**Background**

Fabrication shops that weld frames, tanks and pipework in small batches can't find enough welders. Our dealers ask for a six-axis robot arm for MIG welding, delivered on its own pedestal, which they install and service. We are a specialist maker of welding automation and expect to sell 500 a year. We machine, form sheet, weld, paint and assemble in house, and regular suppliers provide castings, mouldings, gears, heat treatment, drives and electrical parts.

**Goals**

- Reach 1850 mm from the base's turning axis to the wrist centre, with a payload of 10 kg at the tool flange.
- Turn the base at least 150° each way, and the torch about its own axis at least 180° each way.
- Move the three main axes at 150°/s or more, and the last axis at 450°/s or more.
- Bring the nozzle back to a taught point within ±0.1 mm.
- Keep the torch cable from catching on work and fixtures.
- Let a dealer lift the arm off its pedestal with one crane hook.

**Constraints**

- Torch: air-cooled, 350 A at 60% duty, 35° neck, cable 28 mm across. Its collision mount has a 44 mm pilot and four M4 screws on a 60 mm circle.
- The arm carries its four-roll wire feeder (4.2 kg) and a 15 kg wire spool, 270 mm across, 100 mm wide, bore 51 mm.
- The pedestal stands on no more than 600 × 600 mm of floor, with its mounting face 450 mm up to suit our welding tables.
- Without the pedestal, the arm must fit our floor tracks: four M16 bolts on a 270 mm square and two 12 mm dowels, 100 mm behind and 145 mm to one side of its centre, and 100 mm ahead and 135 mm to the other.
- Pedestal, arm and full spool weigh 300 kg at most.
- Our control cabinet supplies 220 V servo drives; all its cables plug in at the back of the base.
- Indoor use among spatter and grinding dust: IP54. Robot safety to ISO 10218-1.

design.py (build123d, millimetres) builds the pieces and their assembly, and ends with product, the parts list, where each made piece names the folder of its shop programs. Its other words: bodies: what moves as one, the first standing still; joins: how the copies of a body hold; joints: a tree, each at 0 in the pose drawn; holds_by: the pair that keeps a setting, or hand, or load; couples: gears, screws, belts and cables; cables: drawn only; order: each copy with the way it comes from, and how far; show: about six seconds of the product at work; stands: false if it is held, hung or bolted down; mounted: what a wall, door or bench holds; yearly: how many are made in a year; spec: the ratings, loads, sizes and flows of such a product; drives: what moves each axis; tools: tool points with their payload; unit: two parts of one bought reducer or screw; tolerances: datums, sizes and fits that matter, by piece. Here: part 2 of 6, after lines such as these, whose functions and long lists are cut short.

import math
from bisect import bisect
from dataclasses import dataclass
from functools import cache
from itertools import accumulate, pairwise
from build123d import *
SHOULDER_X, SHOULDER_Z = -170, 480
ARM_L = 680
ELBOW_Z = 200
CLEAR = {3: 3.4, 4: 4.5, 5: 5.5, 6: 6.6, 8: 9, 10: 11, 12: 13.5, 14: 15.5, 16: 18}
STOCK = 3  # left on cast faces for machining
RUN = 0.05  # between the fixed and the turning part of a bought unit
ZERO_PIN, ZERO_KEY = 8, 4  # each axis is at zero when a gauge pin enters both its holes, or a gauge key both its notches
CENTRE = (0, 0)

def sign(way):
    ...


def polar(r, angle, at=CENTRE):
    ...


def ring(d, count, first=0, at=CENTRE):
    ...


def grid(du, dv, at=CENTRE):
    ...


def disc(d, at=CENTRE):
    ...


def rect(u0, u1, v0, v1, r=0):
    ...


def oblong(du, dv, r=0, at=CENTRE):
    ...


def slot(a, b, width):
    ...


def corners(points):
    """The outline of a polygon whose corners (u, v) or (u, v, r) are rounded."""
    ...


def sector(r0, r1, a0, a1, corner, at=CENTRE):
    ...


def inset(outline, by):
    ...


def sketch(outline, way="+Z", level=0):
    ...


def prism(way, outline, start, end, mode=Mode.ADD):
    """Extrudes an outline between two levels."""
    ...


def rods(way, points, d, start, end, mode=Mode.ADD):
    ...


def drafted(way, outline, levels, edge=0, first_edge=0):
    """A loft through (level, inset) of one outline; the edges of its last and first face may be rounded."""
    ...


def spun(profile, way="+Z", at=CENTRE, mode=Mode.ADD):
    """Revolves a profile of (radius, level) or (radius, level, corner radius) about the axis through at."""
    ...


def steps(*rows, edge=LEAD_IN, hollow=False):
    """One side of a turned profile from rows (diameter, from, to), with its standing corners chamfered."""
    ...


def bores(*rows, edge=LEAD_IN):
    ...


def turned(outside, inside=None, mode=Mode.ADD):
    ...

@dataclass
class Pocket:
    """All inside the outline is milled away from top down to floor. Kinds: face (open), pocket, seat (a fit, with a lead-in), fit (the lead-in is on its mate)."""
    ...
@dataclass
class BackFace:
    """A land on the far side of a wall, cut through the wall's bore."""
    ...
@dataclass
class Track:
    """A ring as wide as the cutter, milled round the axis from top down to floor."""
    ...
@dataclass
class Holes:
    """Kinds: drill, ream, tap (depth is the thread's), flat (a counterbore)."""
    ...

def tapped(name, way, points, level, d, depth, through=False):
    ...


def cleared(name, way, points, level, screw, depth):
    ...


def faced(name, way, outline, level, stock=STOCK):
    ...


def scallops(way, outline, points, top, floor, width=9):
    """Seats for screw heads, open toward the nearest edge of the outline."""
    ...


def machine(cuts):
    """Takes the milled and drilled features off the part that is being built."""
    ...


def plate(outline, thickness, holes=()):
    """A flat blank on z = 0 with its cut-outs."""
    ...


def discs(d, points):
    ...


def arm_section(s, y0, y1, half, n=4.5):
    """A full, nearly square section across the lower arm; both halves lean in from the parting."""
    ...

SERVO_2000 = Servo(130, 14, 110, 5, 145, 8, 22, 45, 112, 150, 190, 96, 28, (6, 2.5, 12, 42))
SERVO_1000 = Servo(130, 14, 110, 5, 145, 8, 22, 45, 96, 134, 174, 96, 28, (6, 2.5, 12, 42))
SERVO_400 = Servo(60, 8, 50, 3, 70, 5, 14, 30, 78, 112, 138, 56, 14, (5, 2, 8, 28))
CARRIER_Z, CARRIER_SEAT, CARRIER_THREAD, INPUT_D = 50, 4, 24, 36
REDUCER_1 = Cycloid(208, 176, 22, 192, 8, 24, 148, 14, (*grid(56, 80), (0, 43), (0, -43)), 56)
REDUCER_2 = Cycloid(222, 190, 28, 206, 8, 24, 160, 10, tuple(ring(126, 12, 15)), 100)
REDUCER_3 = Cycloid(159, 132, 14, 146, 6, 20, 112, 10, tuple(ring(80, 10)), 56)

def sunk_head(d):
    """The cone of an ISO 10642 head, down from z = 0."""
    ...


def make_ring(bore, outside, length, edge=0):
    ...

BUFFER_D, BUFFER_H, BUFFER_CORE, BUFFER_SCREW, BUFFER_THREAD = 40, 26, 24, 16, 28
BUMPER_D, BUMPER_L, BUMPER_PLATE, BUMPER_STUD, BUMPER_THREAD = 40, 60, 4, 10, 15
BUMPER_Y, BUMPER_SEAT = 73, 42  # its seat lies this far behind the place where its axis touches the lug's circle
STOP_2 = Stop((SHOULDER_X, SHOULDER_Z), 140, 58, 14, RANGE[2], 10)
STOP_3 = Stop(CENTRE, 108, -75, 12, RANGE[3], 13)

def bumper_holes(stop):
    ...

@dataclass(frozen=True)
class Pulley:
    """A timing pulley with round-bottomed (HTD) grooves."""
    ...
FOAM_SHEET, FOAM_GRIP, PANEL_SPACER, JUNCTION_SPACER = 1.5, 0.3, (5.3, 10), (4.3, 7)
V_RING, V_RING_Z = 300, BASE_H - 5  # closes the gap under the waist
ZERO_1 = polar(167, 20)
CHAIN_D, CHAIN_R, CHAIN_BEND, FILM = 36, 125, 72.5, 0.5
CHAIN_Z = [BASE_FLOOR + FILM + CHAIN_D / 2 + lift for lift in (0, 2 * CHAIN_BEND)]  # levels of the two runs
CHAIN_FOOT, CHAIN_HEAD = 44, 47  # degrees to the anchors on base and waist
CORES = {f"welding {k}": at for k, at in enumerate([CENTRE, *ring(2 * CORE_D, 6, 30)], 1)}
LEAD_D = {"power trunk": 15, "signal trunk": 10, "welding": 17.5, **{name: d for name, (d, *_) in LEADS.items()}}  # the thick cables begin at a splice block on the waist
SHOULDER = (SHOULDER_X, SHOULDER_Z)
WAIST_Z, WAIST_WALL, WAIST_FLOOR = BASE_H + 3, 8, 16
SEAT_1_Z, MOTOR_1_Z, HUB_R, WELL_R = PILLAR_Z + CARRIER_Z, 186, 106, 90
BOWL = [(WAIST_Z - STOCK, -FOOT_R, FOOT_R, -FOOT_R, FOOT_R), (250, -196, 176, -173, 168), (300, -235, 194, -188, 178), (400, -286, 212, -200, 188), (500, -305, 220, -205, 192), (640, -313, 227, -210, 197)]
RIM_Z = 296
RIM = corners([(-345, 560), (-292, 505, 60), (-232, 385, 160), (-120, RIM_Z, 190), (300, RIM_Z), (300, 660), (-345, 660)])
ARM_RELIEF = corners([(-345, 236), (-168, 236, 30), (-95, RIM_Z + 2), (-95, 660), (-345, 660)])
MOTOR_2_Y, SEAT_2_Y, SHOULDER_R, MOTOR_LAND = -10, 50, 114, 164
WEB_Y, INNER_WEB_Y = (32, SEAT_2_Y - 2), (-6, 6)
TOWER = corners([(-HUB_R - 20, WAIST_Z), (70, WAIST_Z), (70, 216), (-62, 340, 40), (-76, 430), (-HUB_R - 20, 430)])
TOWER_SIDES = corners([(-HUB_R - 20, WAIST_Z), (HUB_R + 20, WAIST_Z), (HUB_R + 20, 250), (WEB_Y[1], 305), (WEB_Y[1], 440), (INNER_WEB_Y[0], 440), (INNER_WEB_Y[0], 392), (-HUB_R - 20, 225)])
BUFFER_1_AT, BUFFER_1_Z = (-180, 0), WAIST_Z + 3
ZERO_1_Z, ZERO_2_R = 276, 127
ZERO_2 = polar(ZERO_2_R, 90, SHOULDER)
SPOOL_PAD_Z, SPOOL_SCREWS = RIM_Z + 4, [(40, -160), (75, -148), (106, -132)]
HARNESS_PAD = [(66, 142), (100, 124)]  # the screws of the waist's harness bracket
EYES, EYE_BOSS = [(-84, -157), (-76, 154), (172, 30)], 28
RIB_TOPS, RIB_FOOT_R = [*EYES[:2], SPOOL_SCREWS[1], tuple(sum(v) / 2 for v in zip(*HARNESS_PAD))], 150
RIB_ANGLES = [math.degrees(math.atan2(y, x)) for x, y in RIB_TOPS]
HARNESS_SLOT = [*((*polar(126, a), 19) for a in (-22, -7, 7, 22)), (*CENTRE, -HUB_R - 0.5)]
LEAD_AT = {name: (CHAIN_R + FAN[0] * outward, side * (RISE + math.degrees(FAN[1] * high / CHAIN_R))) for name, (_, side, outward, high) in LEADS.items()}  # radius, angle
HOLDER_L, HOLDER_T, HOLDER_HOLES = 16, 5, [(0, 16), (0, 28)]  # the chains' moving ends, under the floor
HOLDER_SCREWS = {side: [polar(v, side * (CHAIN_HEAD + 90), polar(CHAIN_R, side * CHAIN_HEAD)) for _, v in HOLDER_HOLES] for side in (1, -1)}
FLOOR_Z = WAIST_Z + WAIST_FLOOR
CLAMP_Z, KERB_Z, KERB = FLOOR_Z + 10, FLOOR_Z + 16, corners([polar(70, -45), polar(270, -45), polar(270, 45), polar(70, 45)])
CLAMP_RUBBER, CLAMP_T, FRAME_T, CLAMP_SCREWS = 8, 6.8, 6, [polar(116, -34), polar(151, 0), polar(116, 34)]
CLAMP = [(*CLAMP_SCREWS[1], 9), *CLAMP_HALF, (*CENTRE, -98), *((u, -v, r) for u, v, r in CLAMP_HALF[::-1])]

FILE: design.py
FRAME_FLAT = inset(CLAMP, 0.5), FRAME_T, [HARNESS_SLOT, *discs(CLEAR[5], CLAMP_SCREWS)]
DRAIN_D, COLLAR_Z, COLLAR_T, COLLAR_SQUEEZE = 10, FLOOR_Z - 6, 12, 4  # the bowl drains to both sides, and a foam collar shuts the well of motor 1
WAIST_DRAINS = [Holes("drain", way, [(0, FLOOR_Z + DRAIN_D / 2 - 1)], sign(way) * 170, DRAIN_D, 24, tip=118) for way in ("+Y", "-Y")]
WAIST_EARTH = polar(134, 76)
MOTOR_1_TURN = 15  # lets a hexagon key pass the shoulder
GREASE_1 = ring(146, 2, 90 - MOTOR_1_TURN)  # filling and venting, beside the motor's flange
WAIST_CUTS = [
    faced("face of reducer 1", "-Z", disc(2 * HUB_R + 6), SEAT_1_Z),
    Pocket("seat of reducer 1", "-Z", disc(REDUCER_1.pilot), SEAT_1_Z, SEAT_1_Z + REDUCER_1.pilot_l + 2, "seat"),
    Pocket("pilot of motor 1", "-Z", disc(SERVO_2000.pilot), SEAT_1_Z + REDUCER_1.pilot_l + 2, MOTOR_1_Z + STOCK + 1, "seat"),
    BackFace("land of motor 1", "-Z", CENTRE, MOTOR_LAND + 4, MOTOR_1_Z, SERVO_2000.pilot, 100),
    Track("land of the V-ring", "-Z", V_RING - 14, 20, WAIST_Z - STOCK - 0.5, WAIST_Z),
    *(Pocket("pad of a chain holder", "-Z", slot(polar(CHAIN_R, side * (CHAIN_HEAD - 1)), at[1], 32), WAIST_Z - STOCK - 0.5, WAIST_Z) for side, at in HOLDER_SCREWS.items()),
    tapped("chain holders", "-Z", HOLDER_SCREWS[1] + HOLDER_SCREWS[-1], WAIST_Z, 5, 9),
    Holes("zero pin of axis 1", "-Z", [ZERO_1], BUFFER_1_Z, ZERO_PIN, ZERO_1_Z - BUFFER_1_Z, "ream", True),
    Pocket("pad of the buffer", "-Z", disc(BUFFER_D + 4, BUFFER_1_AT), BUFFER_1_Z - STOCK - 0.5, BUFFER_1_Z),
    tapped("screws of reducer 1", "-Z", REDUCER_1.holes(), SEAT_1_Z, 8, 18),
    tapped("screws of motor 1", "-Z", ring(SERVO_2000.circle, 4, 45 - MOTOR_1_TURN), SEAT_1_Z + REDUCER_1.pilot_l + 2, 8, 23, True),
    tapped("grease plugs", "-Z", GREASE_1, SEAT_1_Z + REDUCER_1.pilot_l + 2, 10, 23, True),
    tapped("buffer", "-Z", [BUFFER_1_AT], BUFFER_1_Z, BUFFER_SCREW, BUFFER_THREAD),
    Pocket("face of reducer 2", "+Y", disc(2 * SHOULDER_R + 4, SHOULDER), SEAT_2_Y + STOCK + 0.5, SEAT_2_Y),
    Pocket("seat of reducer 2", "+Y", disc(REDUCER_2.pilot, SHOULDER), SEAT_2_Y, SEAT_2_Y - REDUCER_2.pilot_l - 2, "seat"),
    Pocket("pilot of motor 2", "+Y", disc(SERVO_2000.pilot, SHOULDER), MOTOR_2_Y + 18.5, MOTOR_2_Y - STOCK - 1, "seat"),
    BackFace("land of motor 2", "+Y", SHOULDER, MOTOR_LAND + 4, MOTOR_2_Y, SERVO_2000.pilot, 100),
    tapped("screws of reducer 2", "+Y", REDUCER_2.holes(SHOULDER), SEAT_2_Y, 8, 18),
    tapped("screws of motor 2", "+Y", ring(SERVO_2000.circle, 4, 45, SHOULDER), MOTOR_2_Y + 19, 8, 20, True),
    Holes("zero pin of axis 2", "+Y", [ZERO_2], WEB_Y[1], ZERO_PIN, WEB_Y[1] - WEB_Y[0], "ream", True),
    Pocket("pad of the spool bracket", "+Z", rect(10, 135, -196, -110, 12), SPOOL_PAD_Z + STOCK + 0.5, SPOOL_PAD_Z),
    Pocket("pad of the harness bracket", "+Z", rect(30, 140, 100, 186, 12), SPOOL_PAD_Z + STOCK + 0.5, SPOOL_PAD_Z),
    Pocket("pocket of the harness clamp", "+Z", CLAMP, KERB_Z + 0.5, CLAMP_Z),
    *(Pocket("pad of a lifting eye", "+Z", disc(64, at), SPOOL_PAD_Z + STOCK + 4, SPOOL_PAD_Z) for at in EYES),
    Pocket("pad of the grease plug", "+Z", disc(30, (SHOULDER_X, 14)), SHOULDER_Z + SHOULDER_R + 6.5, SHOULDER_Z + SHOULDER_R + 3),
    tapped("spool and harness brackets", "+Z", SPOOL_SCREWS + HARNESS_PAD, SPOOL_PAD_Z, 8, 16),
    tapped("harness clamp", "+Z", CLAMP_SCREWS, CLAMP_Z, 5, 12),
    tapped("earth screw", "+Z", [WAIST_EARTH], FLOOR_Z, 5, 12),
    tapped("lifting eyes", "+Z", EYES, SPOOL_PAD_Z, 10, 20),
    tapped("grease plug", "+Z", [(SHOULDER_X, 14)], SHOULDER_Z + SHOULDER_R + 3, 10, 26, True),
]


@cache
def bowl(wall=0):
    with BuildPart() as p:
        loft([Face(Wire.make_ellipse((x1 - x0) / 2 - 1.2 * wall + 0.01, (y1 - y0) / 2 - 1.2 * wall, Plane(((x0 + x1) / 2, (y0 + y1) / 2, z), (1, 0, 0)))) for z, x0, x1, y0, y1 in BOWL])
    return p.part


@cache
def waist_outside():
    with BuildPart() as p:
        add(bowl())
        spun([(0, SEAT_1_Z - STOCK), (HUB_R - 1.5, SEAT_1_Z - STOCK), (HUB_R, WAIST_Z + 2), (0, WAIST_Z + 2)])
        add(drafted("+Z", slot(BUFFER_1_AT, (-150, 0), BUFFER_D), [(BUFFER_1_Z - STOCK, 0), (BUFFER_1_Z + 60, -1.5)]))
        add(drafted("+Z", slot(ZERO_1, [0.9 * v for v in ZERO_1], 18), [(BUFFER_1_Z, 0), (RIM_Z - 10, -2)]))
    return p.part


@cache
def shoulder_bracket():
    """The drum that holds drive 2, with the tower and the webs that carry it, and the pads on the rim."""
    face, r, floor = SEAT_2_Y + STOCK, SHOULDER_R, WAIST_Z + WAIST_FLOOR
    with BuildPart() as p:
        spun([(WELL_R - 5, WAIST_Z), (HUB_R + 12, WAIST_Z), (HUB_R + 12, floor - 1), (HUB_R, floor + 1, 10), (HUB_R - 2, 440), (WELL_R - 5, 440)])
        prism("+Y", TOWER, -150, 150, Mode.INTERSECT)
        prism("+X", TOWER_SIDES, -150, 150, Mode.INTERSECT)
        prism("+Y", corners([(-330, WAIST_Z), (-80, WAIST_Z), (-80, 450), (-200, 560), (-330, 500)]), *WEB_Y)
        prism("+Y", corners([(-330, WAIST_Z), (-95, WAIST_Z), (-95, 450), (-200, 450), (-200, 340, 30), (-330, 280)]), *INNER_WEB_Y)
        prism("+Y", rect(-156, -122, floor + 2, 290, 14), *INNER_WEB_Y, Mode.SUBTRACT)  # it holds the core between the webs
        prism("+Z", [(*SPOOL_SCREWS[0], 17), (*SPOOL_SCREWS[2], 17), (95, -175, 17)][::-1], SPOOL_PAD_Z - 28, SPOOL_PAD_Z + STOCK)
        prism("+Z", [(*HARNESS_PAD[0], 15), (*HARNESS_PAD[1], 15), (100, 165, 15)], SPOOL_PAD_Z - 24, SPOOL_PAD_Z + STOCK)
        prism("+Z", KERB, floor - 2, KERB_Z)
        for top, a in zip(RIB_TOPS, RIB_ANGLES):
            loft([sketch(slot(at, polar(220, a), EYE_BOSS), "+Z", z) for at, z in ((polar(RIB_FOOT_R, a), floor - 2), (top, SPOOL_PAD_Z + STOCK))], ruled=True)
        prism("+Z", slot(EYES[2], [1.2 * v for v in EYES[2]], EYE_BOSS), SPOOL_PAD_Z - 30, SPOOL_PAD_Z + STOCK)
        prism("+Z", slot(ZERO_1, [1.2 * v for v in ZERO_1], 18), WAIST_Z, ZERO_1_Z)
        prism("+Z", slot(BUFFER_1_AT, (-200, 0), 30), WAIST_Z, BUFFER_1_Z + 42)
        add(bowl(WAIST_WALL / 3), mode=Mode.INTERSECT)
        rods("+Z", [CENTRE], 2 * WELL_R, WAIST_Z, 460, Mode.SUBTRACT)
        spun([(0, MOTOR_2_Y - STOCK), (MOTOR_LAND / 2 - STOCK, MOTOR_2_Y - STOCK), (MOTOR_LAND / 2 + 2, MOTOR_2_Y + 2), (r, MOTOR_2_Y + 2, 12), (r, face), (0, face)], "+Y", SHOULDER)
        prism("+Y", STOP_2.block, WEB_Y[1] - 1, BUMPER_Y + BUMPER_D / 2)
        prism("+Y", corners([(SHOULDER_X - 30, SHOULDER_Z + r - 8), (SHOULDER_X + 30, SHOULDER_Z + r - 8), (SHOULDER_X, ZERO_2[1] + 24, 6)]), *WEB_Y)  # the pointed lug of the zero pin
        rods("+Z", [(SHOULDER_X, 14)], 24, SHOULDER_Z + r - 12, SHOULDER_Z + r + 3 + STOCK)
        a, b = SERVO_2000.pilot / 2 - STOCK, REDUCER_2.pilot / 2 - STOCK
        spun([(0, -20), (a, -20), (a, MOTOR_2_Y + 18), (b, MOTOR_2_Y + 18, 5), (b, face + 5), (0, face + 5)], "+Y", SHOULDER, Mode.SUBTRACT)
    return p.part


@cache
def waist_rooms():
    a, b, floor, step = SERVO_2000.pilot / 2 - STOCK, REDUCER_1.pilot / 2 - STOCK, WAIST_Z + WAIST_FLOOR, SEAT_1_Z + REDUCER_1.pilot_l + 2 - STOCK
    with BuildPart() as p:
        add(bowl(WAIST_WALL))
        split(bisect_by=Plane.XY.offset(floor))
        prism("+Y", RIM, -260, 260)
        prism("+Y", ARM_RELIEF, WEB_Y[1] - 2, 250)
        land = MOTOR_LAND / 2
        spun([(0, SEAT_1_Z - 25), (b, SEAT_1_Z - 25), (b, step, 3), (a, step), (a, MOTOR_1_Z + STOCK), (land, MOTOR_1_Z + STOCK), (land + 1, MOTOR_1_Z - 2), (WELL_R, MOTOR_1_Z - 2, 3), (WELL_R, floor + 5), (0, floor + 5)])
        add(shoulder_bracket(), mode=Mode.SUBTRACT)
        prism("+Z", HARNESS_SLOT, WAIST_Z - 15, KERB_Z + 5)
    return p.part


def make_waist():
    with BuildPart() as p:
        add(waist_outside())
        add(waist_rooms(), mode=Mode.SUBTRACT)
        machine(WAIST_CUTS + WAIST_DRAINS)
        bumper_holes(STOP_2)
    return p.part


def make_harness_clamp():
    """The knife cuts, which run from hole to hole and out to the edge, have no width and aren't drawn"""
    with BuildPart() as p:
        plate(inset(CLAMP, -0.3), CLAMP_RUBBER, [*(disc(0.9 * LEAD_D[name], polar(*at)) for name, at in LEAD_AT.items()), *discs(8, CLAMP_SCREWS)])
    return p.part


def make_hub_liner():
    """Its skirt hangs over the flange and the screws of reducer 1."""
    foot, head, skirt = (HUB_R - 1.45, SEAT_1_Z - STOCK), (HUB_R - 0.1, WAIST_Z - STOCK - 2), SEAT_1_Z - REDUCER_1.flange - 12
    with BuildPart() as p:
        spun([(foot[0], skirt), foot, head, (head[0] + FILM, head[1]), (foot[0] + FILM, foot[1]), (foot[0] + FILM, skirt)])
    return p.part


def make_chain_holder():
    """The chain's moving end: z = 0 is on the waist, and the chain leaves along y, close over the tongue and its sunk screws."""
    at = (0, WAIST_Z - CHAIN_Z[1])
    with BuildPart() as p:
        prism("+Y", [(-8, 2, 2), (8, 2, 2), (*at, CHAIN_D / 2 + 0.5)], -HOLDER_L / 2, HOLDER_L / 2)
        prism("+Z", rect(-9, 9, 0, HOLDER_HOLES[1][1] + 7, 3), 0, HOLDER_T)
        rods("+Y", [at], CHAIN_D - 2, -HOLDER_L, HOLDER_L, Mode.SUBTRACT)
        rods("+Z", HOLDER_HOLES, CLEAR[5], 0, HOLDER_T, Mode.SUBTRACT)
        for hole in HOLDER_HOLES:
            spun([(r, HOLDER_T + z) for r, z in sunk_head(5)], at=hole, mode=Mode.SUBTRACT)
    return p.part


WELL_COLLAR_FLAT = disc(2 * (WELL_R + COLLAR_SQUEEZE)), COLLAR_T, [inset(SERVO_2000.section, COLLAR_SQUEEZE)]


def make_well_collar():
    """Closed-cell foam, drawn as it is cut. It is opened at a knife cut and laid round the motor."""
    with BuildPart() as p:
        plate(*WELL_COLLAR_FLAT)
    return p.part


@dataclass(frozen=True)
class Saddle:
    """A split clamp with two M5 screws: z = 0 is on its bracket, and what it grips runs along y."""
    bore: float
    high: float
    pitch: float
    long: float = 24

    def holes(self, at=CENTRE):
        return [(at[0] + side * self.pitch / 2, at[1]) for side in (-1, 1)]


SLEEVE_SADDLE, WELDING_SADDLE = Saddle(36, 45, 46), Saddle(LEAD_D["welding"], 25, 28)


def make_saddle(s):
    with BuildPart() as p:
        plate(oblong(s.pitch + 11, s.long, 4), s.high, discs(CLEAR[5], s.holes()))
        r, end = s.bore / 2, s.long / 2
        spun([(0, -end), (r + 2, -end), (r, 3 - end, 3), (r, end - 3, 3), (r + 2, end), (0, end)], "+Y", (0, s.high / 2), Mode.SUBTRACT)
    return p.part


# A plate on the rim holds the sleeve and the welding cable where their loops over axis 2 begin
SADDLE_T, SADDLE_2_Y = 6, 180
SLEEVE_2_AT, WELDING_2_AT = (84, SADDLE_2_Y), (136, SADDLE_2_Y)
WAIST_BRACKET_FLAT = corners([(52, 134, 8), (104, 106, 10), (158, 160, 8), (158, 194, 6), (52, 194, 6)]), SADDLE_T, discs(CLEAR[8], HARNESS_PAD)
# Ahead of these clamps, where nothing flexes, the thin leads of axis 1 are crimped to the thick cables of the arm and potted in a block
SPLICE_L, SPLICE_FOOT, SPLICE_SCREWS, INLET_PITCH = 60, 5, [(110, 142), (110, 156)], 7.5
SPLICE_Y = [SADDLE_2_Y - SLEEVE_SADDLE.long / 2 - back for back in (SPLICE_L, 0)]
TRUNK_SPLICE_AT, WELDING_SPLICE_AT = (SLEEVE_2_AT[0] - 6.5, SLEEVE_SADDLE.high / 2 + 3), (WELDING_2_AT[0], WELDING_SADDLE.high / 2)
TRUNK_INLETS = {name: (TRUNK_SPLICE_AT[0] + (k % 2 - 0.5) * INLET_PITCH, TRUNK_SPLICE_AT[1] + (1.5 - k // 2) * INLET_PITCH)
                for k, name in enumerate(f"{kind} {n}" for kind in ("power", "encoder") for n in (3, 4, 5, 6))}
WELDING_INLETS = {name: (WELDING_SPLICE_AT[0] + u, WELDING_SPLICE_AT[1] - v) for name, (u, v) in CORES.items()}
WAIST_BRACKET_CUTS = [tapped("clamps and splice block", "+Z", SLEEVE_SADDLE.holes(SLEEVE_2_AT) + WELDING_SADDLE.holes(WELDING_2_AT) + SPLICE_SCREWS, SADDLE_T, 5, SADDLE_T, True)]


def make_waist_harness_bracket():
    with BuildPart() as p:
        plate(*WAIST_BRACKET_FLAT)
        machine(WAIST_BRACKET_CUTS)
    return p.part


def make_splice_block():
    """z = 0 is on the bracket. The thin leads enter its two chambers from the bowl, and the thick cables leave straight into their clamps."""
    (x, z), start, end = TRUNK_SPLICE_AT, SPLICE_SCREWS[0][1] - 8, SPLICE_Y[1]
    with BuildPart() as p:
        for chamber in (oblong(18, 34, 7, TRUNK_SPLICE_AT), oblong(25, WELDING_SADDLE.high, 10, WELDING_SPLICE_AT)):
            prism("+Y", chamber, *SPLICE_Y)
        prism("+Y", rect(x - 3, WELDING_SPLICE_AT[0], 0, SPLICE_FOOT), start, end)
        prism("+Y", rect(x - 3, x + 5, 0, z), start, end)
        rods("+Z", SPLICE_SCREWS, CLEAR[5], 0, SPLICE_FOOT, Mode.SUBTRACT)
    return p.part


def make_clamp_frame():
    with BuildPart() as p:
        plate(*FRAME_FLAT)
    return p.part


def make_lifting_eye():
    with BuildPart() as p:
        turned(steps((10, -17, 0), (25, 0, 8)))
        with Locations((0, 0, 24)):
            Torus(17.5, 5, rotation=(90, 0, 0))
    return p.part


# The spool bracket is one strip of 6 mm: a foot on the waist, an upright, and a sloping top flange for the guide arm.
BRACKET_T, BRACKET_R, BRACKET_X, BRACKET_Y = 6, 8, (26, 136), -205
BRACKET_FOOT_Y, BRACKET_LIP_Y, BRACKET_TOP, GUIDE_TILT = -122, -268, 606, 15  # the upright's flat ends at BRACKET_TOP on its front edge
LIP = Pos(BRACKET_X[0], 0, BRACKET_TOP) * Rot(0, GUIDE_TILT, 0)
LIP_L, LIP_Z = (BRACKET_X[1] - BRACKET_X[0]) / math.cos(math.radians(GUIDE_TILT)), BRACKET_R + BRACKET_T
SPOOL_AT, SPOOL_D, SPOOL_W, SPOOL_Y, SPOOL_BORE, SPOOL_CIRCLE = (90, 428), 270, 100, -228, 51, 68
GUIDE_SIZE, GUIDE_Y = (300, 35, 20), -250
GUIDE_AT, GUIDE_SCREWS = (240, GUIDE_Y), [(25, GUIDE_Y), (90, GUIDE_Y)]
GUIDE_TOP = LIP_Z + GUIDE_SIZE[2]
GUIDE_CUTS = [tapped("screws", "+Z", GUIDE_SCREWS, GUIDE_TOP, 6, GUIDE_SIZE[2], True), tapped("wire inlet", "+Z", [GUIDE_AT], GUIDE_TOP, 12, GUIDE_SIZE[2], True)]
BRACKET_CUTS = [tapped("spool hub", "-Y", ring(SPOOL_CIRCLE, 4, 45, SPOOL_AT), BRACKET_Y - BRACKET_T, 6, BRACKET_T, True)]
LIP_CUTS = [cleared("guide arm", "+Z", GUIDE_SCREWS, LIP_Z, 6, BRACKET_T)]


def make_spool_bracket():
    t, r, y, z, (x0, x1) = BRACKET_T, BRACKET_R, BRACKET_Y, SPOOL_PAD_Z, BRACKET_X
    with BuildPart() as lip:
        prism("+Z", rect(0, LIP_L, BRACKET_LIP_Y, y - t - r), r, LIP_Z)
        revolve(sketch(rect(0, LIP_L, y - t, y)), Axis((0, y - t - r, 0), (1, 0, 0)), 90)
        machine(LIP_CUTS)
    with BuildPart() as p:
        prism("+Z", rect(x0, x1, y + r, BRACKET_FOOT_Y), z, z + t)
        revolve(sketch(rect(x0, x1, y - t, y), "+Z", z + t + r), Axis((0, y + r, z + t + r), (1, 0, 0)), 90)
        prism("+Y", corners([(x0, z + t + r), (x1, z + t + r), (x1, BRACKET_TOP - LIP_L * math.sin(math.radians(GUIDE_TILT))), (x0, BRACKET_TOP)]), y - t, y)
        add(lip.part.moved(LIP))
        rods("+Z", SPOOL_SCREWS, CLEAR[8], z, z + t, Mode.SUBTRACT)
        machine(BRACKET_CUTS)
    return p.part


def make_guide_arm():
    length, width, _ = GUIDE_SIZE
    with BuildPart() as p:
        prism("+Z", rect(0, length, GUIDE_Y - width / 2, GUIDE_Y + width / 2), LIP_Z, GUIDE_TOP)
        machine(GUIDE_CUTS)
    return p.part


def make_wire_inlet():
    """The wire is live while the robot welds: the inlet lines the whole hole in the guide arm."""
    with BuildPart() as p:
        turned(steps((12, -GUIDE_SIZE[2], 0), (18, 0, 10), (14, 10, 30)), bores((3, -GUIDE_SIZE[2], 30), edge=0))
    return p.part


SPOOL_GAP, HUB_FOOT = BRACKET_Y - BRACKET_T - SPOOL_Y, 6


def spool_axle(gap):
    return steps((20 + gap, HUB_FOOT, 60 - gap / 2), (36 + gap, 60 - gap / 2, 70 + gap / 2), edge=0)


def make_spool_hub():
    """The foot with its axle and drag brake; z = 0 is on the bracket."""
    with BuildPart() as p:
        turned(steps((SPOOL_CIRCLE + 16, 0, HUB_FOOT), (44, HUB_FOOT, SPOOL_GAP - 4)))
        turned(spool_axle(0))
        rods("+Z", ring(SPOOL_CIRCLE, 4, 45), CLEAR[6], 0, HUB_FOOT, Mode.SUBTRACT)
    return p.part


def make_spool_drum():
    """It turns on the axle, and the nut clamps the spool against its flange. It also takes a spool S300 of ISO 544."""
    end = SPOOL_GAP + SPOOL_W
    with BuildPart() as p:
        turned(steps((74, SPOOL_GAP - 4 + RUN, SPOOL_GAP), (SPOOL_BORE - 0.3, SPOOL_GAP, end - 0.5), (30, end - 0.5, end + 14)))
        turned(spool_axle(2 * RUN), mode=Mode.SUBTRACT)
        rods("+Z", ring(SPOOL_CIRCLE, 4, 45), 12, 0, SPOOL_GAP, Mode.SUBTRACT)  # ways for the foot's screws
    return p.part


def make_spool_nut():
    with BuildPart() as p:
        turned(steps((78, 0, 5), (52, 5, 16), edge=1), bores((30, 0, 16), edge=0))
        for turn in (0, 60, 120):
            add(Solid.make_box(9, 6, 10).moved(Rot(0, 0, turn) * Pos(25, -3, 5)))
            add(Solid.make_box(9, 6, 10).moved(Rot(0, 0, turn + 180) * Pos(25, -3, 5)))
    return p.part


def make_spool():
    r, a, w = SPOOL_D / 2, SPOOL_BORE / 2, SPOOL_W
    with BuildPart() as p:
        spun([(a, 0), (r, 0), (r, 5), (75, 5), (75, w - 5), (r, w - 5), (r, w), (r - 5, w), (r - 5, w - 2), (72, w - 2), (72, w / 2 + 2), (a + 5, w / 2 + 2), (a + 5, w), (a, w)])
        spun([(a + 12, 0), (70, 0), (70, w / 2 - 2), (a + 12, w / 2 - 2)], mode=Mode.SUBTRACT)
        for turn in range(0, 360, 60):
            add(Solid.make_box(44, 3, w / 2 - 5).moved(Rot(0, 0, turn) * Pos(a + 3, -1.5, w / 2 + 1)))
    return p.part


def make_wire_coil():
    return make_ring(150, SPOOL_D - 24, SPOOL_W - 10)


# ---------------------------------------------------------------- lower arm (z runs from axis 2 to axis 3)
ARM_FACE = SEAT_2_Y + CARRIER_Z

ARM_ROWS = [(10, 106, 160, 101), (90, 107, 171, 93), (170, 113, 184, 80), (250, 120, 193, 70), (340, 124, 197, 65), (430, 122, 194, 63), (510, 116, 184, 65), (590, 108, 165, 69), (670, 105, 146, 74)]  # z, inner y, outer y, half width
ARM_WALL = 7
ARM_BOSSES = [(CENTRE, 106, 166, REDUCER_2), ((0, ARM_L), 81, 152, REDUCER_3)]  # centre, radius, outer y
ARM_FLANGE = ARM_FACE + 18
WINDOWS, WINDOW_Y, WINDOW = [222, 478], 199, (42, 88)
WINDOW_SCREWS = grid(52, 102)
PLATE_SCREWS = [(u, z + v) for z in WINDOWS for u, v in WINDOW_SCREWS]
LUGS, LUG_Y = [STOP_2.lug_outline(CENTRE), STOP_3.lug_outline((0, ARM_L))], 60
LUG_ROOTS = [(sector(r - 10, stop.r + 27, stop.lug - stop.half - 3, stop.lug + stop.half + 3, 9, at), ARM_FACE + high) for stop, (at, r, *_), high in zip((STOP_2, STOP_3), ARM_BOSSES, (30, 22))]  # webs into the bosses: outline, outer y
ZERO_3 = polar(STOP_3.r - 8, STOP_3.lug)
ARM_HELD = [reducer.carrier_holes(at)[k] for at, *_, reducer in ARM_BOSSES for k in (1, 4, -4, -1)]
ARM_CUTS = [
    Holes("clamping", "-Y", ARM_HELD, ARM_FACE - CARRIER_SEAT - STOCK, 15, 13, tip=118),  # room for the fixture's screws
    *(c for at, r, y, reducer in ARM_BOSSES for c in (
        Pocket("face of the boss", "-Y", disc(2 * r - 6, at), ARM_FACE - CARRIER_SEAT - STOCK - 0.5, ARM_FACE - CARRIER_SEAT),
        Pocket("seat of the carrier", "-Y", disc(reducer.carrier, at), ARM_FACE - CARRIER_SEAT, ARM_FACE, "seat"),
        cleared("carrier screws", "-Y", reducer.carrier_holes(at), ARM_FACE, 10, ARM_FLANGE - ARM_FACE + STOCK),
        Holes("seats of the carrier screws", "+Y", reducer.carrier_holes(at), ARM_FLANGE + STOCK, 18, STOCK, "flat"),
        Holes("grease pocket", "-Y", [at], ARM_FACE - CARRIER_SEAT - STOCK, 16, 12, tip=118),
        tapped("grease plug", "+Y", [at], ARM_FLANGE + STOCK, 10, ARM_FLANGE + STOCK - ARM_FACE, True))),
    Holes("zero pin", "-Y", [(0, ZERO_2_R)], ARM_FACE - CARRIER_SEAT, ZERO_PIN, 12, "ream", tip=118),
    Holes("zero pin", "-Y", [(ZERO_3[0], ARM_L + ZERO_3[1])], LUG_Y, ZERO_PIN, 12, "ream", tip=118),
    *(Pocket("pad of the cable plate", "+Y", oblong(84, 134, 14, (0, z)), WINDOW_Y + STOCK + 0.5, WINDOW_Y) for z in WINDOWS),
    tapped("cable plate", "+Y", [p for p in PLATE_SCREWS if not WINDOWS[0] < p[1] < WINDOWS[1]], WINDOW_Y, 5, 11),
    tapped("cable plate", "+Y", [p for p in PLATE_SCREWS if WINDOWS[0] < p[1] < WINDOWS[1]], WINDOW_Y, 5, 15, True),
]


@cache
def arm_outside():
    with BuildPart() as p:
        loft([arm_section(*row) for row in ARM_ROWS])
        face = ARM_FACE - CARRIER_SEAT - STOCK
        for at, r, y, _ in ARM_BOSSES:
            spun([(0, face), (r - 5, face), (r, face + 9, 6), (r, y, 11), (0, y)], "+Y", at)
        for z in WINDOWS:
            add(drafted("+Y", oblong(68, 118, 12, (0, z)), [(160, -7), (WINDOW_Y + STOCK, 0)]))
        for lug, (root, y) in zip(LUGS, LUG_ROOTS):
            add(drafted("+Y", lug, [(ARM_FACE, 0), (LUG_Y, 0)], 3))
            add(drafted("+Y", root, [(ARM_FACE - 2, 0), (y, 0)], 6))
        spun([(0, face + STOCK), (12, face + STOCK, 2), (15, ARM_FACE + 14), (0, ARM_FACE + 14)], "+Y", (0, ZERO_2_R))  # the boss of the zero pin
    return p.part


@cache
def arm_rooms():
    with BuildPart() as p:
        loft([arm_section(z, y0 + ARM_WALL, y1 - ARM_WALL, half - ARM_WALL) for z, y0, y1, half in ARM_ROWS[1:-1]])
        for at, r, y, _ in ARM_BOSSES:
            rods("+Y", [at], 2 * r - 2, 90, 200, Mode.SUBTRACT)
        prism("+Y", inset(LUG_ROOTS[0][0], -2), 90, 200, Mode.SUBTRACT)
        prism("+Y", inset(LUG_ROOTS[1][0], -2), 90, LUG_ROOTS[1][1] + 1, Mode.SUBTRACT)
        for at, r, y, _ in ARM_BOSSES:
            spun([(0, ARM_FLANGE + STOCK), (r - 14, ARM_FLANGE + STOCK, 6), (r - 12, y + 30), (0, y + 30)], "+Y", at)
        for z in WINDOWS:
            prism("+Y", oblong(*WINDOW, 14, (0, z)), 155, WINDOW_Y + 25)
    return p.part


def make_lower_arm():
    with BuildPart() as p:
        add(arm_outside())
        add(arm_rooms(), mode=Mode.SUBTRACT)
        machine(ARM_CUTS)
    return p.part


CABLE_PLATE_T, HARNESS_EYE = 3, slot((0, -23), (0, 23), 32)
CABLE_PLATE_FLAT = oblong(68, 118, 12), CABLE_PLATE_T, [HARNESS_EYE, *discs(CLEAR[5], WINDOW_SCREWS)]
CLIP_D, CLIP_OFFSET, CLIP_T = 18, 17, 1.5
BUNDLE_D, BUNDLE_Y = SLEEVE_SADDLE.bore, 250  # the harness sleeves end in clamps before the leads enter the arm
BUNDLE = {"power trunk": (6, -4), "signal trunk": (-7, -7), "gas": (3, 8), "feeder": (-6, 5), "earth": (-12.5, 0)}  # each lead's place in the sleeve


def make_cable_plate():
    with BuildPart() as p:
        plate(*CABLE_PLATE_FLAT)
    return p.part


def make_grommet(outline, wall, holes, boot=2, lip=3):
    """A slit insert that closes round each lead; z = 0 to wall is the wall that it sits in."""
    with BuildPart() as p:
        prism("+Z", outline, 0, wall)
        prism("+Z", inset(outline, -lip), -boot, 0)
        prism("+Z", inset(outline, -lip), wall, wall + 2)
        for hole in holes:
            prism("+Z", hole, -boot, wall + 2, Mode.SUBTRACT)
    return p.part


def make_harness_grommet():
    return make_grommet(HARNESS_EYE, CABLE_PLATE_T, [disc(LEAD_D[name], (u, -v)) for name, (u, v) in BUNDLE.items() if name in LEAD_D])


def make_cable_clip():
    """A P-clip for the welding cable; the cable runs along y."""
    at = (CLIP_OFFSET, CLIP_D / 2 + CLIP_T)
    with BuildPart() as p:
        rods("+Y", [at], CLIP_D + 2 * CLIP_T, -6, 6)
        prism("+Z", rect(-6, CLIP_OFFSET, -6, 6), 0, CLIP_T + 0.5)
        rods("+Y", [at], CLIP_D, -6, 6, Mode.SUBTRACT)
        rods("+Z", [CENTRE], CLEAR[5], 0, 3, Mode.SUBTRACT)
    return p.part


def make_bundle_clamp():
    at = (-WINDOW_SCREWS[0][0], BUNDLE_Y - WINDOW_Y - CABLE_PLATE_T)
    leg = at[0] - BUNDLE_D / 2 - 1.5
    with BuildPart() as p:
        prism("+Y", corners([(-6, 0), (leg + 1, 0, 3), (leg + 1, at[1]), (leg - 1, at[1]), (leg - 1, 2, 1), (-6, 2)]), -6, 6)
        rods("+Y", [at], BUNDLE_D + 4, -6, 6)
        rods("+Y", [at], BUNDLE_D, -6, 6, Mode.SUBTRACT)
        rods("+Z", [CENTRE], CLEAR[5], 0, 2, Mode.SUBTRACT)
    return p.part


# ---------------------------------------------------------------- elbow (origin on axis 3, forearm toward -x)
AXIS_4, MOTOR_4_AT = (0, ELBOW_Z), (-118, ELBOW_Z)
MOTOR_3_Y, SEAT_3_Y, LEG_Y, SHELF_Z = 20, SEAT_2_Y, -42, 108
# Along axis 4, measured forward from axis 3:
BELT_FACE, BELT_FLOOR, RIB_4, SEAT_4, OUTPUT_4, MOUTH, COLLAR, TUBE_END = 66, 88, 88, 98, 142, 250, 266, 540
BARREL_R, BARREL_BORE = 76, 140
BELT_CASE = [(*AXIS_4, 80), (-138, ELBOW_Z + 30, 28), (-138, ELBOW_Z - 30, 28)]
BELT_ROOM = [(*AXIS_4, 70), (-138, ELBOW_Z + 28, 20), (-138, ELBOW_Z - 28, 20)]
BELT_SCREWS = [polar(75, 55, AXIS_4), polar(75, -15, AXIS_4), polar(75, 105, AXIS_4), polar(75, -105, AXIS_4), polar(23, 135, BELT_CASE[1][:2]), polar(23, 225, BELT_CASE[2][:2])]
PLATE_4_SCREWS = grid(32, 78, MOTOR_4_AT)
LEG = [(0, 0, 84), (36, SHELF_Z - 11, 14), (-52, SHELF_Z + STOCK + 20, -20), (-95, 170, 23), (-222, 150, 22)]
LEG_ROOM = corners([(-84, -14, 6), (-84, 170, 8), (-234, 170, 8), (-234, 141, 8)])
JUNCTION, JUNCTION_Y = [(-170, 112, 20), (-94, 112, 20), (-94, 216, 20), (-218, 216, 20), (-218, 160, 20)], 106
JUNCTION_SCREWS = [polar(14.5, a, c[:2]) for a, c in zip((245, 315, 45, 135, 200), JUNCTION)]
# The trunks are laid, with their plugs on, into a slit gland in a notch of the rim, which the cover closes. The block stands on a rib in the box
GLAND_X, GLAND_Y, GLAND_Z, GLAND_W, TRUNK_Y = (-85, -73.4), 85, 194, 38, 96
TRUNK_Z = {"power trunk": GLAND_Z + 6.5, "signal trunk": GLAND_Z - 7.5}
BLOCK_X, BLOCK_Y, BLOCK_H, LEAD_PLUGS = -178, 80, 22, {3: 116, 4: 126}
BLOCK_SCREWS = [(BLOCK_X, 132), (BLOCK_X, 174)]
# The four wrist leads, 6 across, lie two by two in a rolling loop between the roll hub and the lined barrel. Its legs are so far apart that the inner pair rolls at 7.5 diameters.
# They come in straight along the tangent, through a gland under the barrel
WRIST_LEAD, LEAD_PITCH, LOOP_R, LOOP_4_Z = 6, 6.4, 62.8, (136.6, 233)
LOOP_GLAND, LOOP_GLAND_Y, LOOP_GLAND_H = (-LOOP_4_Z[0], ELBOW_Z - LOOP_R), 60, 16
LEAD_HOLE = (-122, 76)
# A plate on the junction box holds the sleeve and the welding cable in the sector that the lower arm never reaches
BOX_PAD_Z, BOX_PAD_SCREWS, SADDLE_3_AT = 238, [(-140, 92), (-104, 92)], (-24, 160)
# An M12 eye, which comes in the box, goes into this boss to lift the robot (210 kg and 10 of cables; the eye bears 340). With axis 2 at 18 back and the forearm level it hangs upright,
# from 0.9 m above its centre of mass, and axes 2 and 3 hold under 250 N m. A plug shuts the hole in service
LIFT_AT, LIFT_Z = (-110, 0), 292
ELBOW_LEADS = {(3, "power"): (10, -7, -5), (3, "encoder"): (6, 6, -9), (4, "power"): (7, -4, 9), (4, "encoder"): (6, 9, 3)}  # diameter, place in the grommet
GREASE_3, GREASE_3_X = (29, 0), 82  # the outlet of reducer 3
PAD_AT, PAD_Z = (-170, 0), 280
SHELF_SCREWS, PAD_SCREWS = grid(44, 40, (0, -6)), grid(50, 40, PAD_AT)
REDUCER_4_D, REDUCER_4_PILOT, REDUCER_4_CIRCLE, OUTPUT_4_CIRCLE = 138, 112, 126, 78
SEAL_4 = (120, BARREL_BORE, 7.5)
CLAMPING = {"-Y": (ring(REDUCER_3.circle, 4, 22.5), MOTOR_3_Y, SEAT_3_Y - MOTOR_3_Y, 15), "+X": (ring(REDUCER_4_CIRCLE, 6, 0, AXIS_4), -RIB_4, SEAT_4 - RIB_4, 13)}  # holes for the mill's fixture, under the reducers' flanges
ELBOW_CUTS = [
    Pocket("face of reducer 3", "+Y", disc(170), SEAT_3_Y + STOCK + 0.5, SEAT_3_Y),
    Pocket("seat of reducer 3", "+Y", disc(REDUCER_3.pilot), SEAT_3_Y, SEAT_3_Y - REDUCER_3.pilot_l - 1, "seat"),
    Pocket("pilot of motor 3", "+Y", disc(SERVO_1000.pilot), SEAT_3_Y - REDUCER_3.pilot_l - 1, MOTOR_3_Y - STOCK - 1, "seat"),
    faced("face of the junction box", "+Y", inset(JUNCTION, -4), JUNCTION_Y),
    Pocket("notch of the gland", "+Y", rect(GLAND_X[0] - 10, GLAND_X[1] + 10, GLAND_Z - GLAND_W / 2, GLAND_Z + GLAND_W / 2, 8), JUNCTION_Y, GLAND_Y),
    Pocket("seat of the junction block", "+Y", rect(BLOCK_X - 11, BLOCK_X + 11, 119, 224.5, 5.5), BLOCK_Y + STOCK + 0.5, BLOCK_Y),
    Pocket("land of the loop's gland", "+Y", disc(38, LOOP_GLAND), LOOP_GLAND_Y + STOCK + 0.5, LOOP_GLAND_Y),
    Holes("way for the wrist leads", "+Y", [LOOP_GLAND], LOOP_GLAND_Y, 23.5, 50, "flat"),
    tapped("gland of the loop", "+Y", [LOOP_GLAND], LOOP_GLAND_Y, 25, 13),
    tapped("screws of reducer 3", "+Y", REDUCER_3.holes(), SEAT_3_Y, 6, 17),
    Holes("zero pin of axis 3", "+Y", [ZERO_3], SEAT_3_Y - 1, ZERO_PIN, 14, "ream", True),
    tapped("junction block", "+Y", BLOCK_SCREWS, BLOCK_Y, 4, 9.5),
    tapped("junction cover", "+Y", JUNCTION_SCREWS, JUNCTION_Y, 4, 10),
    Pocket("face of motor 3", "-Y", rect(-70, 96, -96, 70, 12), MOTOR_3_Y - STOCK - 0.5, MOTOR_3_Y),
    Pocket("lead grommet", "-Y", disc(40, LEAD_HOLE), LEG_Y - 1, LEG_Y + 8),
    tapped("screws of motor 3", "-Y", SERVO_1000.holes, MOTOR_3_Y, 8, 18),
    Pocket("face of the belt case", "+X", inset(BELT_CASE, -2), STOCK + 0.5 - BELT_FACE, -BELT_FACE),
    Pocket("seat of the motor plate", "+X", oblong(78, 92, 16, MOTOR_4_AT), STOCK + 0.5 - BELT_FLOOR, -BELT_FLOOR),
    Holes("seats of the reducer screws", "+X", ring(REDUCER_4_CIRCLE, 12, 15, AXIS_4), STOCK - RIB_4, 10, STOCK, "flat"),
    tapped("belt cover", "+X", BELT_SCREWS, -BELT_FACE, 4, 11),
    tapped("motor plate", "+X", PLATE_4_SCREWS, -BELT_FLOOR, 4, 10, True),
    cleared("screws of reducer 4", "+X", ring(REDUCER_4_CIRCLE, 12, 15, AXIS_4), -RIB_4, 5, SEAT_4 - RIB_4 + STOCK),
    Holes("seat of the grease plug", "+X", [GREASE_3], GREASE_3_X + 3, 16, 3, "flat"),
    tapped("grease plug", "+X", [GREASE_3], GREASE_3_X, 10, 29, True),
    faced("mouth of the barrel", "-X", disc(2 * BARREL_R + 6, AXIS_4), -MOUTH),
    Pocket("seat of the lip seal", "-X", disc(SEAL_4[1], AXIS_4), -MOUTH, 20 - MOUTH, "seat"),
    Pocket("bore of the barrel", "-X", disc(BARREL_BORE, AXIS_4), 20 - MOUTH, -SEAT_4),
    Pocket("pilot of reducer 4", "-X", disc(REDUCER_4_PILOT, AXIS_4), -SEAT_4, STOCK + 1 - RIB_4, "fit"),
    Pocket("shelf of the feeder", "+Z", rect(-46, 62, -54, 60, 11), SHELF_Z + STOCK + 1.5, SHELF_Z),
    Pocket("zero notch of axis 4", "+Z", slot((10 - MOUTH, 0), (-MOUTH - 4, 0), ZERO_KEY), ELBOW_Z + BARREL_R + 0.5, ELBOW_Z + BARREL_R - 2.5),
    Pocket("accessory pad", "+Z", oblong(80, 76, 11, PAD_AT), LIFT_Z + 2 * STOCK, PAD_Z),
    Pocket("boss of the lifting eye", "+Z", disc(45, LIFT_AT), LIFT_Z + STOCK + 0.5, LIFT_Z),
    Pocket("pad of the harness bracket", "+Z", rect(-164, -80, 74, JUNCTION_Y + 14, 11), BOX_PAD_Z + STOCK + 2, BOX_PAD_Z),
    tapped("lifting eye", "+Z", [LIFT_AT], LIFT_Z, 12, LIFT_Z - ELBOW_Z - BARREL_BORE / 2 + 0.5, True),
    tapped("harness bracket", "+Z", BOX_PAD_SCREWS, BOX_PAD_Z, 6, 13.5, True),
    tapped("feeder bracket", "+Z", SHELF_SCREWS, SHELF_Z, 8, 16),
    tapped("accessory screws", "+Z", PAD_SCREWS, PAD_Z, 6, 6),
    *(hole for way, (points, level, wall, room) in CLAMPING.items() for hole in (
        Holes("clamping", way, points, level + sign(way) * STOCK, room, STOCK + 5, tip=118), Holes("clamping", way, points, level + sign(way) * STOCK, 7, wall + 2 * STOCK, through=True))),
]


@cache
def elbow_outside():
    with BuildPart() as p:
        spun([(0, -80), (BARREL_R, -80), (BARREL_R, -MOUTH - STOCK), (0, -MOUTH - STOCK)], "+X", AXIS_4)
        add(drafted("+X", BELT_CASE, [(STOCK - BELT_FACE, 0), (-BELT_FLOOR - 10, 0)], 3))
        add(drafted("+Y", LEG, [(SEAT_3_Y - 3, 0), (0, -1), (LEG_Y, 0)], 9))
        prism("+Y", disc(164), MOTOR_3_Y, SEAT_3_Y + STOCK)
        prism("+Y", STOP_3.block, SEAT_3_Y - 5, BUMPER_Y + BUMPER_D / 2)
        prism("+Y", corners([(-124, 46), (-68, 106), (-90, 112), (-124, 100)]), SEAT_3_Y - 5, BUMPER_Y + 10)  # ties the block to the junction box
        prism("+Y", [(*ZERO_3, 9), (*polar(66, STOP_3.lug), 15)], SEAT_3_Y - 15, SEAT_3_Y - 1)
        add(drafted("+Y", JUNCTION, [(24, -1.8), (JUNCTION_Y + STOCK, 0)], 0, 8))
        add(drafted("+Z", oblong(68, 56, 8, PAD_AT), [(PAD_Z - 22, -3), (PAD_Z + STOCK, 0)]))
        add(drafted("+Z", disc(33, LIFT_AT), [(PAD_Z - 10, -2), (LIFT_Z + STOCK, 0)]))
        add(drafted("+Y", rect(-152, -92, BOX_PAD_Z - 10, BOX_PAD_Z + STOCK, 3), [(40, -1.5), (JUNCTION_Y - 2, 0)]))
    return p.part


@cache
def elbow_rooms():
    a, b, c = SERVO_1000.pilot / 2 - STOCK, REDUCER_3.pilot / 2 - STOCK, BARREL_BORE / 2 - STOCK
    step, pilot = SEAT_3_Y - REDUCER_3.pilot_l - 1 + STOCK, REDUCER_4_PILOT / 2 - STOCK
    with BuildPart() as p:
        add(drafted("+Y", LEG_ROOM, [(LEG_Y + 7, 0), (SEAT_3_Y - 10, 0)], 3, 3))
        prism("+Y", inset(JUNCTION, 11), 32, JUNCTION_Y + 25)
        rods("+X", [AXIS_4], 2 * BARREL_R + 1, -60, -260, Mode.SUBTRACT)
        prism("+X", corners([(40, 95), (BLOCK_Y + STOCK, 95), (BLOCK_Y + STOCK, 230), (60, 230)]), BLOCK_X - 5, BLOCK_X + 5, Mode.SUBTRACT)
        rods("+Y", [LOOP_GLAND], 35, 2, LOOP_GLAND_Y + STOCK, Mode.SUBTRACT)
        rods("+Y", [LOOP_GLAND], 18, 14, LOOP_GLAND_Y + 10)
        rods("+Y", [LEAD_HOLE], 34, LEG_Y - 20, LEG_Y + 12)
        spun([(0, -70), (pilot, -70), (pilot, -SEAT_4 - STOCK), (c, -SEAT_4 - STOCK), (c, -MOUTH - 25), (0, -MOUTH - 25)], "+X", AXIS_4)
        prism("+X", BELT_ROOM, STOCK - BELT_FLOOR, 25 - BELT_FACE)
        prism("+X", oblong(66, 63, 7, MOTOR_4_AT), -BELT_FLOOR - 25, -BELT_FLOOR + 10)
        prism("+Y", rect(-75, 110, -110, 75, 16), LEG_Y - 20, MOTOR_3_Y - STOCK)  # motor 3 lies in this bay
        spun([(0, 0), (a, 0), (a, step), (b, step), (b, SEAT_3_Y + 25), (0, SEAT_3_Y + 25)], "+Y")
    return p.part


def make_elbow():
    with BuildPart() as p:
        add(elbow_outside())
        add(elbow_rooms(), mode=Mode.SUBTRACT)
        machine(ELBOW_CUTS)
        bumper_holes(STOP_3)
    return p.part


COVER_BACK, GUIDE_BORE, GUIDE_CIRCLE = 38, 60, 70
BELT_COVER_CUTS = [
    faced("joint face", "-X", inset(BELT_CASE, -4), -BELT_FACE),
    cleared("screws", "-X", BELT_SCREWS, -BELT_FACE, 4, 14),
    faced("boss of the guide ring", "+X", disc(90, AXIS_4), -COVER_BACK),
    Pocket("seat of the guide ring", "+X", disc(GUIDE_BORE, AXIS_4), -COVER_BACK, -COVER_BACK - 10, "seat"),
    *scallops("+X", BELT_CASE, BELT_SCREWS, -COVER_BACK - 1, 9 - BELT_FACE),
    tapped("guide ring", "+X", ring(GUIDE_CIRCLE, 4, 0, AXIS_4), -COVER_BACK, 4, 9, True),
]


@cache
def belt_cover_outside():
    with BuildPart() as p:
        add(drafted("+X", BELT_CASE, [(-BELT_FACE - STOCK, 0), (-COVER_BACK - 2, 1)], 16))
        add(drafted("+X", disc(82, AXIS_4), [(-COVER_BACK - 3, -1), (STOCK - COVER_BACK, 0)]))
    return p.part


@cache
def belt_cover_rooms():
    with BuildPart() as p:
        add(drafted("+X", BELT_CASE, [(-BELT_FACE - 20, 8), (-COVER_BACK - 7, 9.5)], 9))
        for at in BELT_SCREWS:
            add(drafted("+X", disc(14, at), [(-BELT_FACE - 25, 0.5), (-COVER_BACK, -0.5)]), mode=Mode.SUBTRACT)
    return p.part


def make_belt_cover():
    with BuildPart() as p:
        add(belt_cover_outside())
        add(belt_cover_rooms(), mode=Mode.SUBTRACT)
        machine(BELT_COVER_CUTS)
    return p.part


JUNCTION_T = 3
JUNCTION_FLAT = JUNCTION, JUNCTION_T, discs(CLEAR[4], JUNCTION_SCREWS)
JUNCTION_GASKET_FLAT = JUNCTION, FOAM_SHEET, [inset(JUNCTION, 11), *discs(JUNCTION_SPACER[1] - FOAM_GRIP, JUNCTION_SCREWS)]


def make_junction_cover():
    with BuildPart() as p:
        plate(*JUNCTION_FLAT)
    return p.part


def make_junction_gasket():
    with BuildPart() as p:
        plate(*JUNCTION_GASKET_FLAT)
    return p.part


BLOCK_BACK = BLOCK_X + 18


def make_junction_block():
    """The plugs of motors 3 and 4, of the wrist's loop and of the two trunks all go into its rear face."""
    plugs = [(LEAD_PLUGS[3] - 6, LEAD_PLUGS[3] + 5.5), (LEAD_PLUGS[4] - 4, LEAD_PLUGS[4] + 4), (LOOP_GLAND[1] - 6.8, LOOP_GLAND[1] + 9), (GLAND_Z - 20, GLAND_Z - 2.3), (GLAND_Z - 1.7, GLAND_Z + 17)]
    with BuildPart() as p:
        prism("+Y", rect(BLOCK_X - 6, BLOCK_X + 6, 124, 214, 2), BLOCK_Y, BLOCK_Y + BLOCK_H)
        prism("+Y", rect(BLOCK_X, BLOCK_X + 6, plugs[0][0], 130, 2), BLOCK_Y + STOCK + 0.5, BLOCK_Y + BLOCK_H)
        for low, high in plugs:
            prism("+X", rect(BLOCK_Y + STOCK + 0.5, TRUNK_Y + 8, low, high, 1.5), BLOCK_X + 4, BLOCK_BACK)
        rods("+Y", BLOCK_SCREWS, CLEAR[4], BLOCK_Y, BLOCK_Y + BLOCK_H, Mode.SUBTRACT)
    return p.part


def make_loop_gland():
    """It parts lengthwise, and so goes round leads that have their plugs on."""
    with BuildPart() as p:
        turned(steps((25, -10, 1), (28, 1, LOOP_GLAND_H), edge=1))
        prism("+Z", [(*c, 0) for c in ring(30 / math.cos(math.pi / 6), 6)], 0, 6)
        rods("+Z", grid(LEAD_PITCH, LEAD_PITCH), WRIST_LEAD, -10, LOOP_GLAND_H, Mode.SUBTRACT)
    return p.part


def make_barrel_liner():
    with BuildPart() as p:
        turned(steps((BARREL_BORE - 0.1, REDUCER_4_END + 0.5, MOUTH - SEAL_4[2] - 0.5), edge=0), bores((BARREL_BORE - 0.1 - 2 * FILM, REDUCER_4_END + 0.5, MOUTH - SEAL_4[2] - 0.5), edge=0))
        prism("+Y", rect(10, 46, LOOP_4_Z[0] - 13, LOOP_4_Z[0] + 13, 5), 0, BARREL_R, Mode.SUBTRACT)
    return p.part


ELBOW_BRACKET_FLAT = corners([(-152, 79, 6), (-86, 79, 8), (-48, 146, 12), (8, 146, 6), (8, 174, 6), (-76, 174, 20), (-152, 106, 10)]), SADDLE_T, discs(CLEAR[6], BOX_PAD_SCREWS)
ELBOW_BRACKET_CUTS = [tapped("clamps", "+Z", SLEEVE_SADDLE.holes(SADDLE_3_AT) + WELDING_SADDLE.holes(SADDLE_3_AT), SADDLE_T, 5, SADDLE_T, True)]


def make_elbow_harness_bracket():
    with BuildPart() as p:
        plate(*ELBOW_BRACKET_FLAT)
        machine(ELBOW_BRACKET_CUTS)
    return p.part


def make_lead_grommet():
    return make_grommet(disc(40.4), 7, [disc(d, (u, -v)) for d, u, v in ELBOW_LEADS.values()], 8)


def make_lead_bush():
    """An open bush, which the motors' plugs pass one after the other."""
    with BuildPart() as p:
        a, b = LEAD_WAY_D / 2 - 1, LEAD_WAY_D / 2
        spun([(a, -1.5, 0.9), (b, -1.5), (b, TUBE_FLANGE), (a, TUBE_FLANGE, 0.9)])
    return p.part


def make_gland():
    low, high = GLAND_Z - GLAND_W / 2, GLAND_Z + GLAND_W / 2
    with BuildPart() as p:
        prism("+X", rect(GLAND_Y, JUNCTION_Y, low, high), *GLAND_X)
        for x, lip in zip(GLAND_X, (-2, 2)):
            prism("+X", rect(GLAND_Y - 3, JUNCTION_Y, low - 3, high + 3), x, x + lip)
        for name, z in TRUNK_Z.items():
            rods("+X", [(TRUNK_Y, z)], LEAD_D[name], GLAND_X[0] - 2, GLAND_X[1] + 2, Mode.SUBTRACT)
    return p.part


# ---------------------------------------------------------------- axis 4 (z runs forward from axis 3)
INPUT_4_D, INPUT_4_BORE, INPUT_4_END, INPUT_4_CIRCLE = 72, 58, 78, 65
WAVE_4_D, WAVE_4_Z, REDUCER_4_END = 100, (SEAT_4 + 3, SEAT_4 + 15, SEAT_4 + 27), SEAT_4 + 32  # the flexible bearings 75 x 100 lie under the fixed and the turning spline
SLEEVE_D, SLEEVE_BORE, SLEEVE_FLANGE, SLEEVE_END = 55, 50, 64, 40
SLEEVE_SINK = 0.2  # the sleeve's flange lies below the reducer's face, so that the roll hub seats on that face alone
HUB_PILOT, HUB_D, HUB_BORE, HUB_FLANGE, COLLAR_D, COLLAR_CIRCLE, TUBE_SPIGOT = 104, REDUCER_4_PILOT, 100, 17, 148, 135, 110
FORK_CIRCLE, FORK_SPIGOT, LEAD_WAY, LEAD_WAY_D = 84, 108, (0, 42), 19
# The loop ends in a guide that lines a window of the hub: from DIVE_AT degrees on, the leads dive into the hub on an arc. Their plugs meet those of the forearm in a coupling on the guide tube.
DIVE_AT, DIVE_R, HUB_WINDOW, GUIDE_FOOT, HUB_GUIDE_SCREWS = 122, 38, rect(-33, 33, 221, 240.7, 5.5), 62, [(-7, 214), (7, 214)]
DIVE_CENTRE = polar(LOOP_R - DIVE_R, DIVE_AT)
COUPLING_AT, COUPLING_R, COUPLING_Z = 37, 38.5, (258, 292)
# The guide tube floats on an O-ring at each end. Its socket aims its tip within 3.4, and the cone in the tube's nose catches it within 4.7.
GUIDE_TUBE_D, GUIDE_TUBE_END, GUIDE_CORD, GUIDE_GROOVE, NOSE_CONE = 56, 14, 1.5, (52.6, 2), (3.5, 5)  # the groove's diameter and width; the cone's flare and length
GUIDE_TUBE_Z, HUB_DOWEL, FORK_DOWEL = (OUTPUT_4 + 4, TUBE_END - 0.5), (COLLAR_CIRCLE / 2, 0), (0, FORK_CIRCLE / 2)
GUIDE_RINGS = GUIDE_TUBE_Z[0] + 6, GUIDE_TUBE_Z[1] - 4
PULLEY_4, PINION_4, PULLEY_4_FACE = Pulley(5, 48), Pulley(5, 30, SERVO_400.shaft, SERVO_400.key), 58
PLATE_4_T, PLATE_T = 6, 4
PLATE_4_FLAT = oblong(73, 90, 15), PLATE_4_T, [disc(SERVO_400.pilot + 0.2), *(slot((u - 2, v), (u + 2, v), CLEAR[4]) for u, v in grid(32, 78))]
PLATE_4_CUTS = [tapped("motor screws", "+Z", SERVO_400.holes, PLATE_4_T, 5, PLATE_4_T, True)]


def roller_race(gap):
    low, high = REDUCER_4_END - 12 - gap / 2, REDUCER_4_END - 4 + gap / 2
    return steps((REDUCER_4_PILOT + gap, WAVE_4_Z[1] - gap, low), (118 + gap, low, high), (REDUCER_4_PILOT + gap, high, OUTPUT_4 + 3), edge=0)
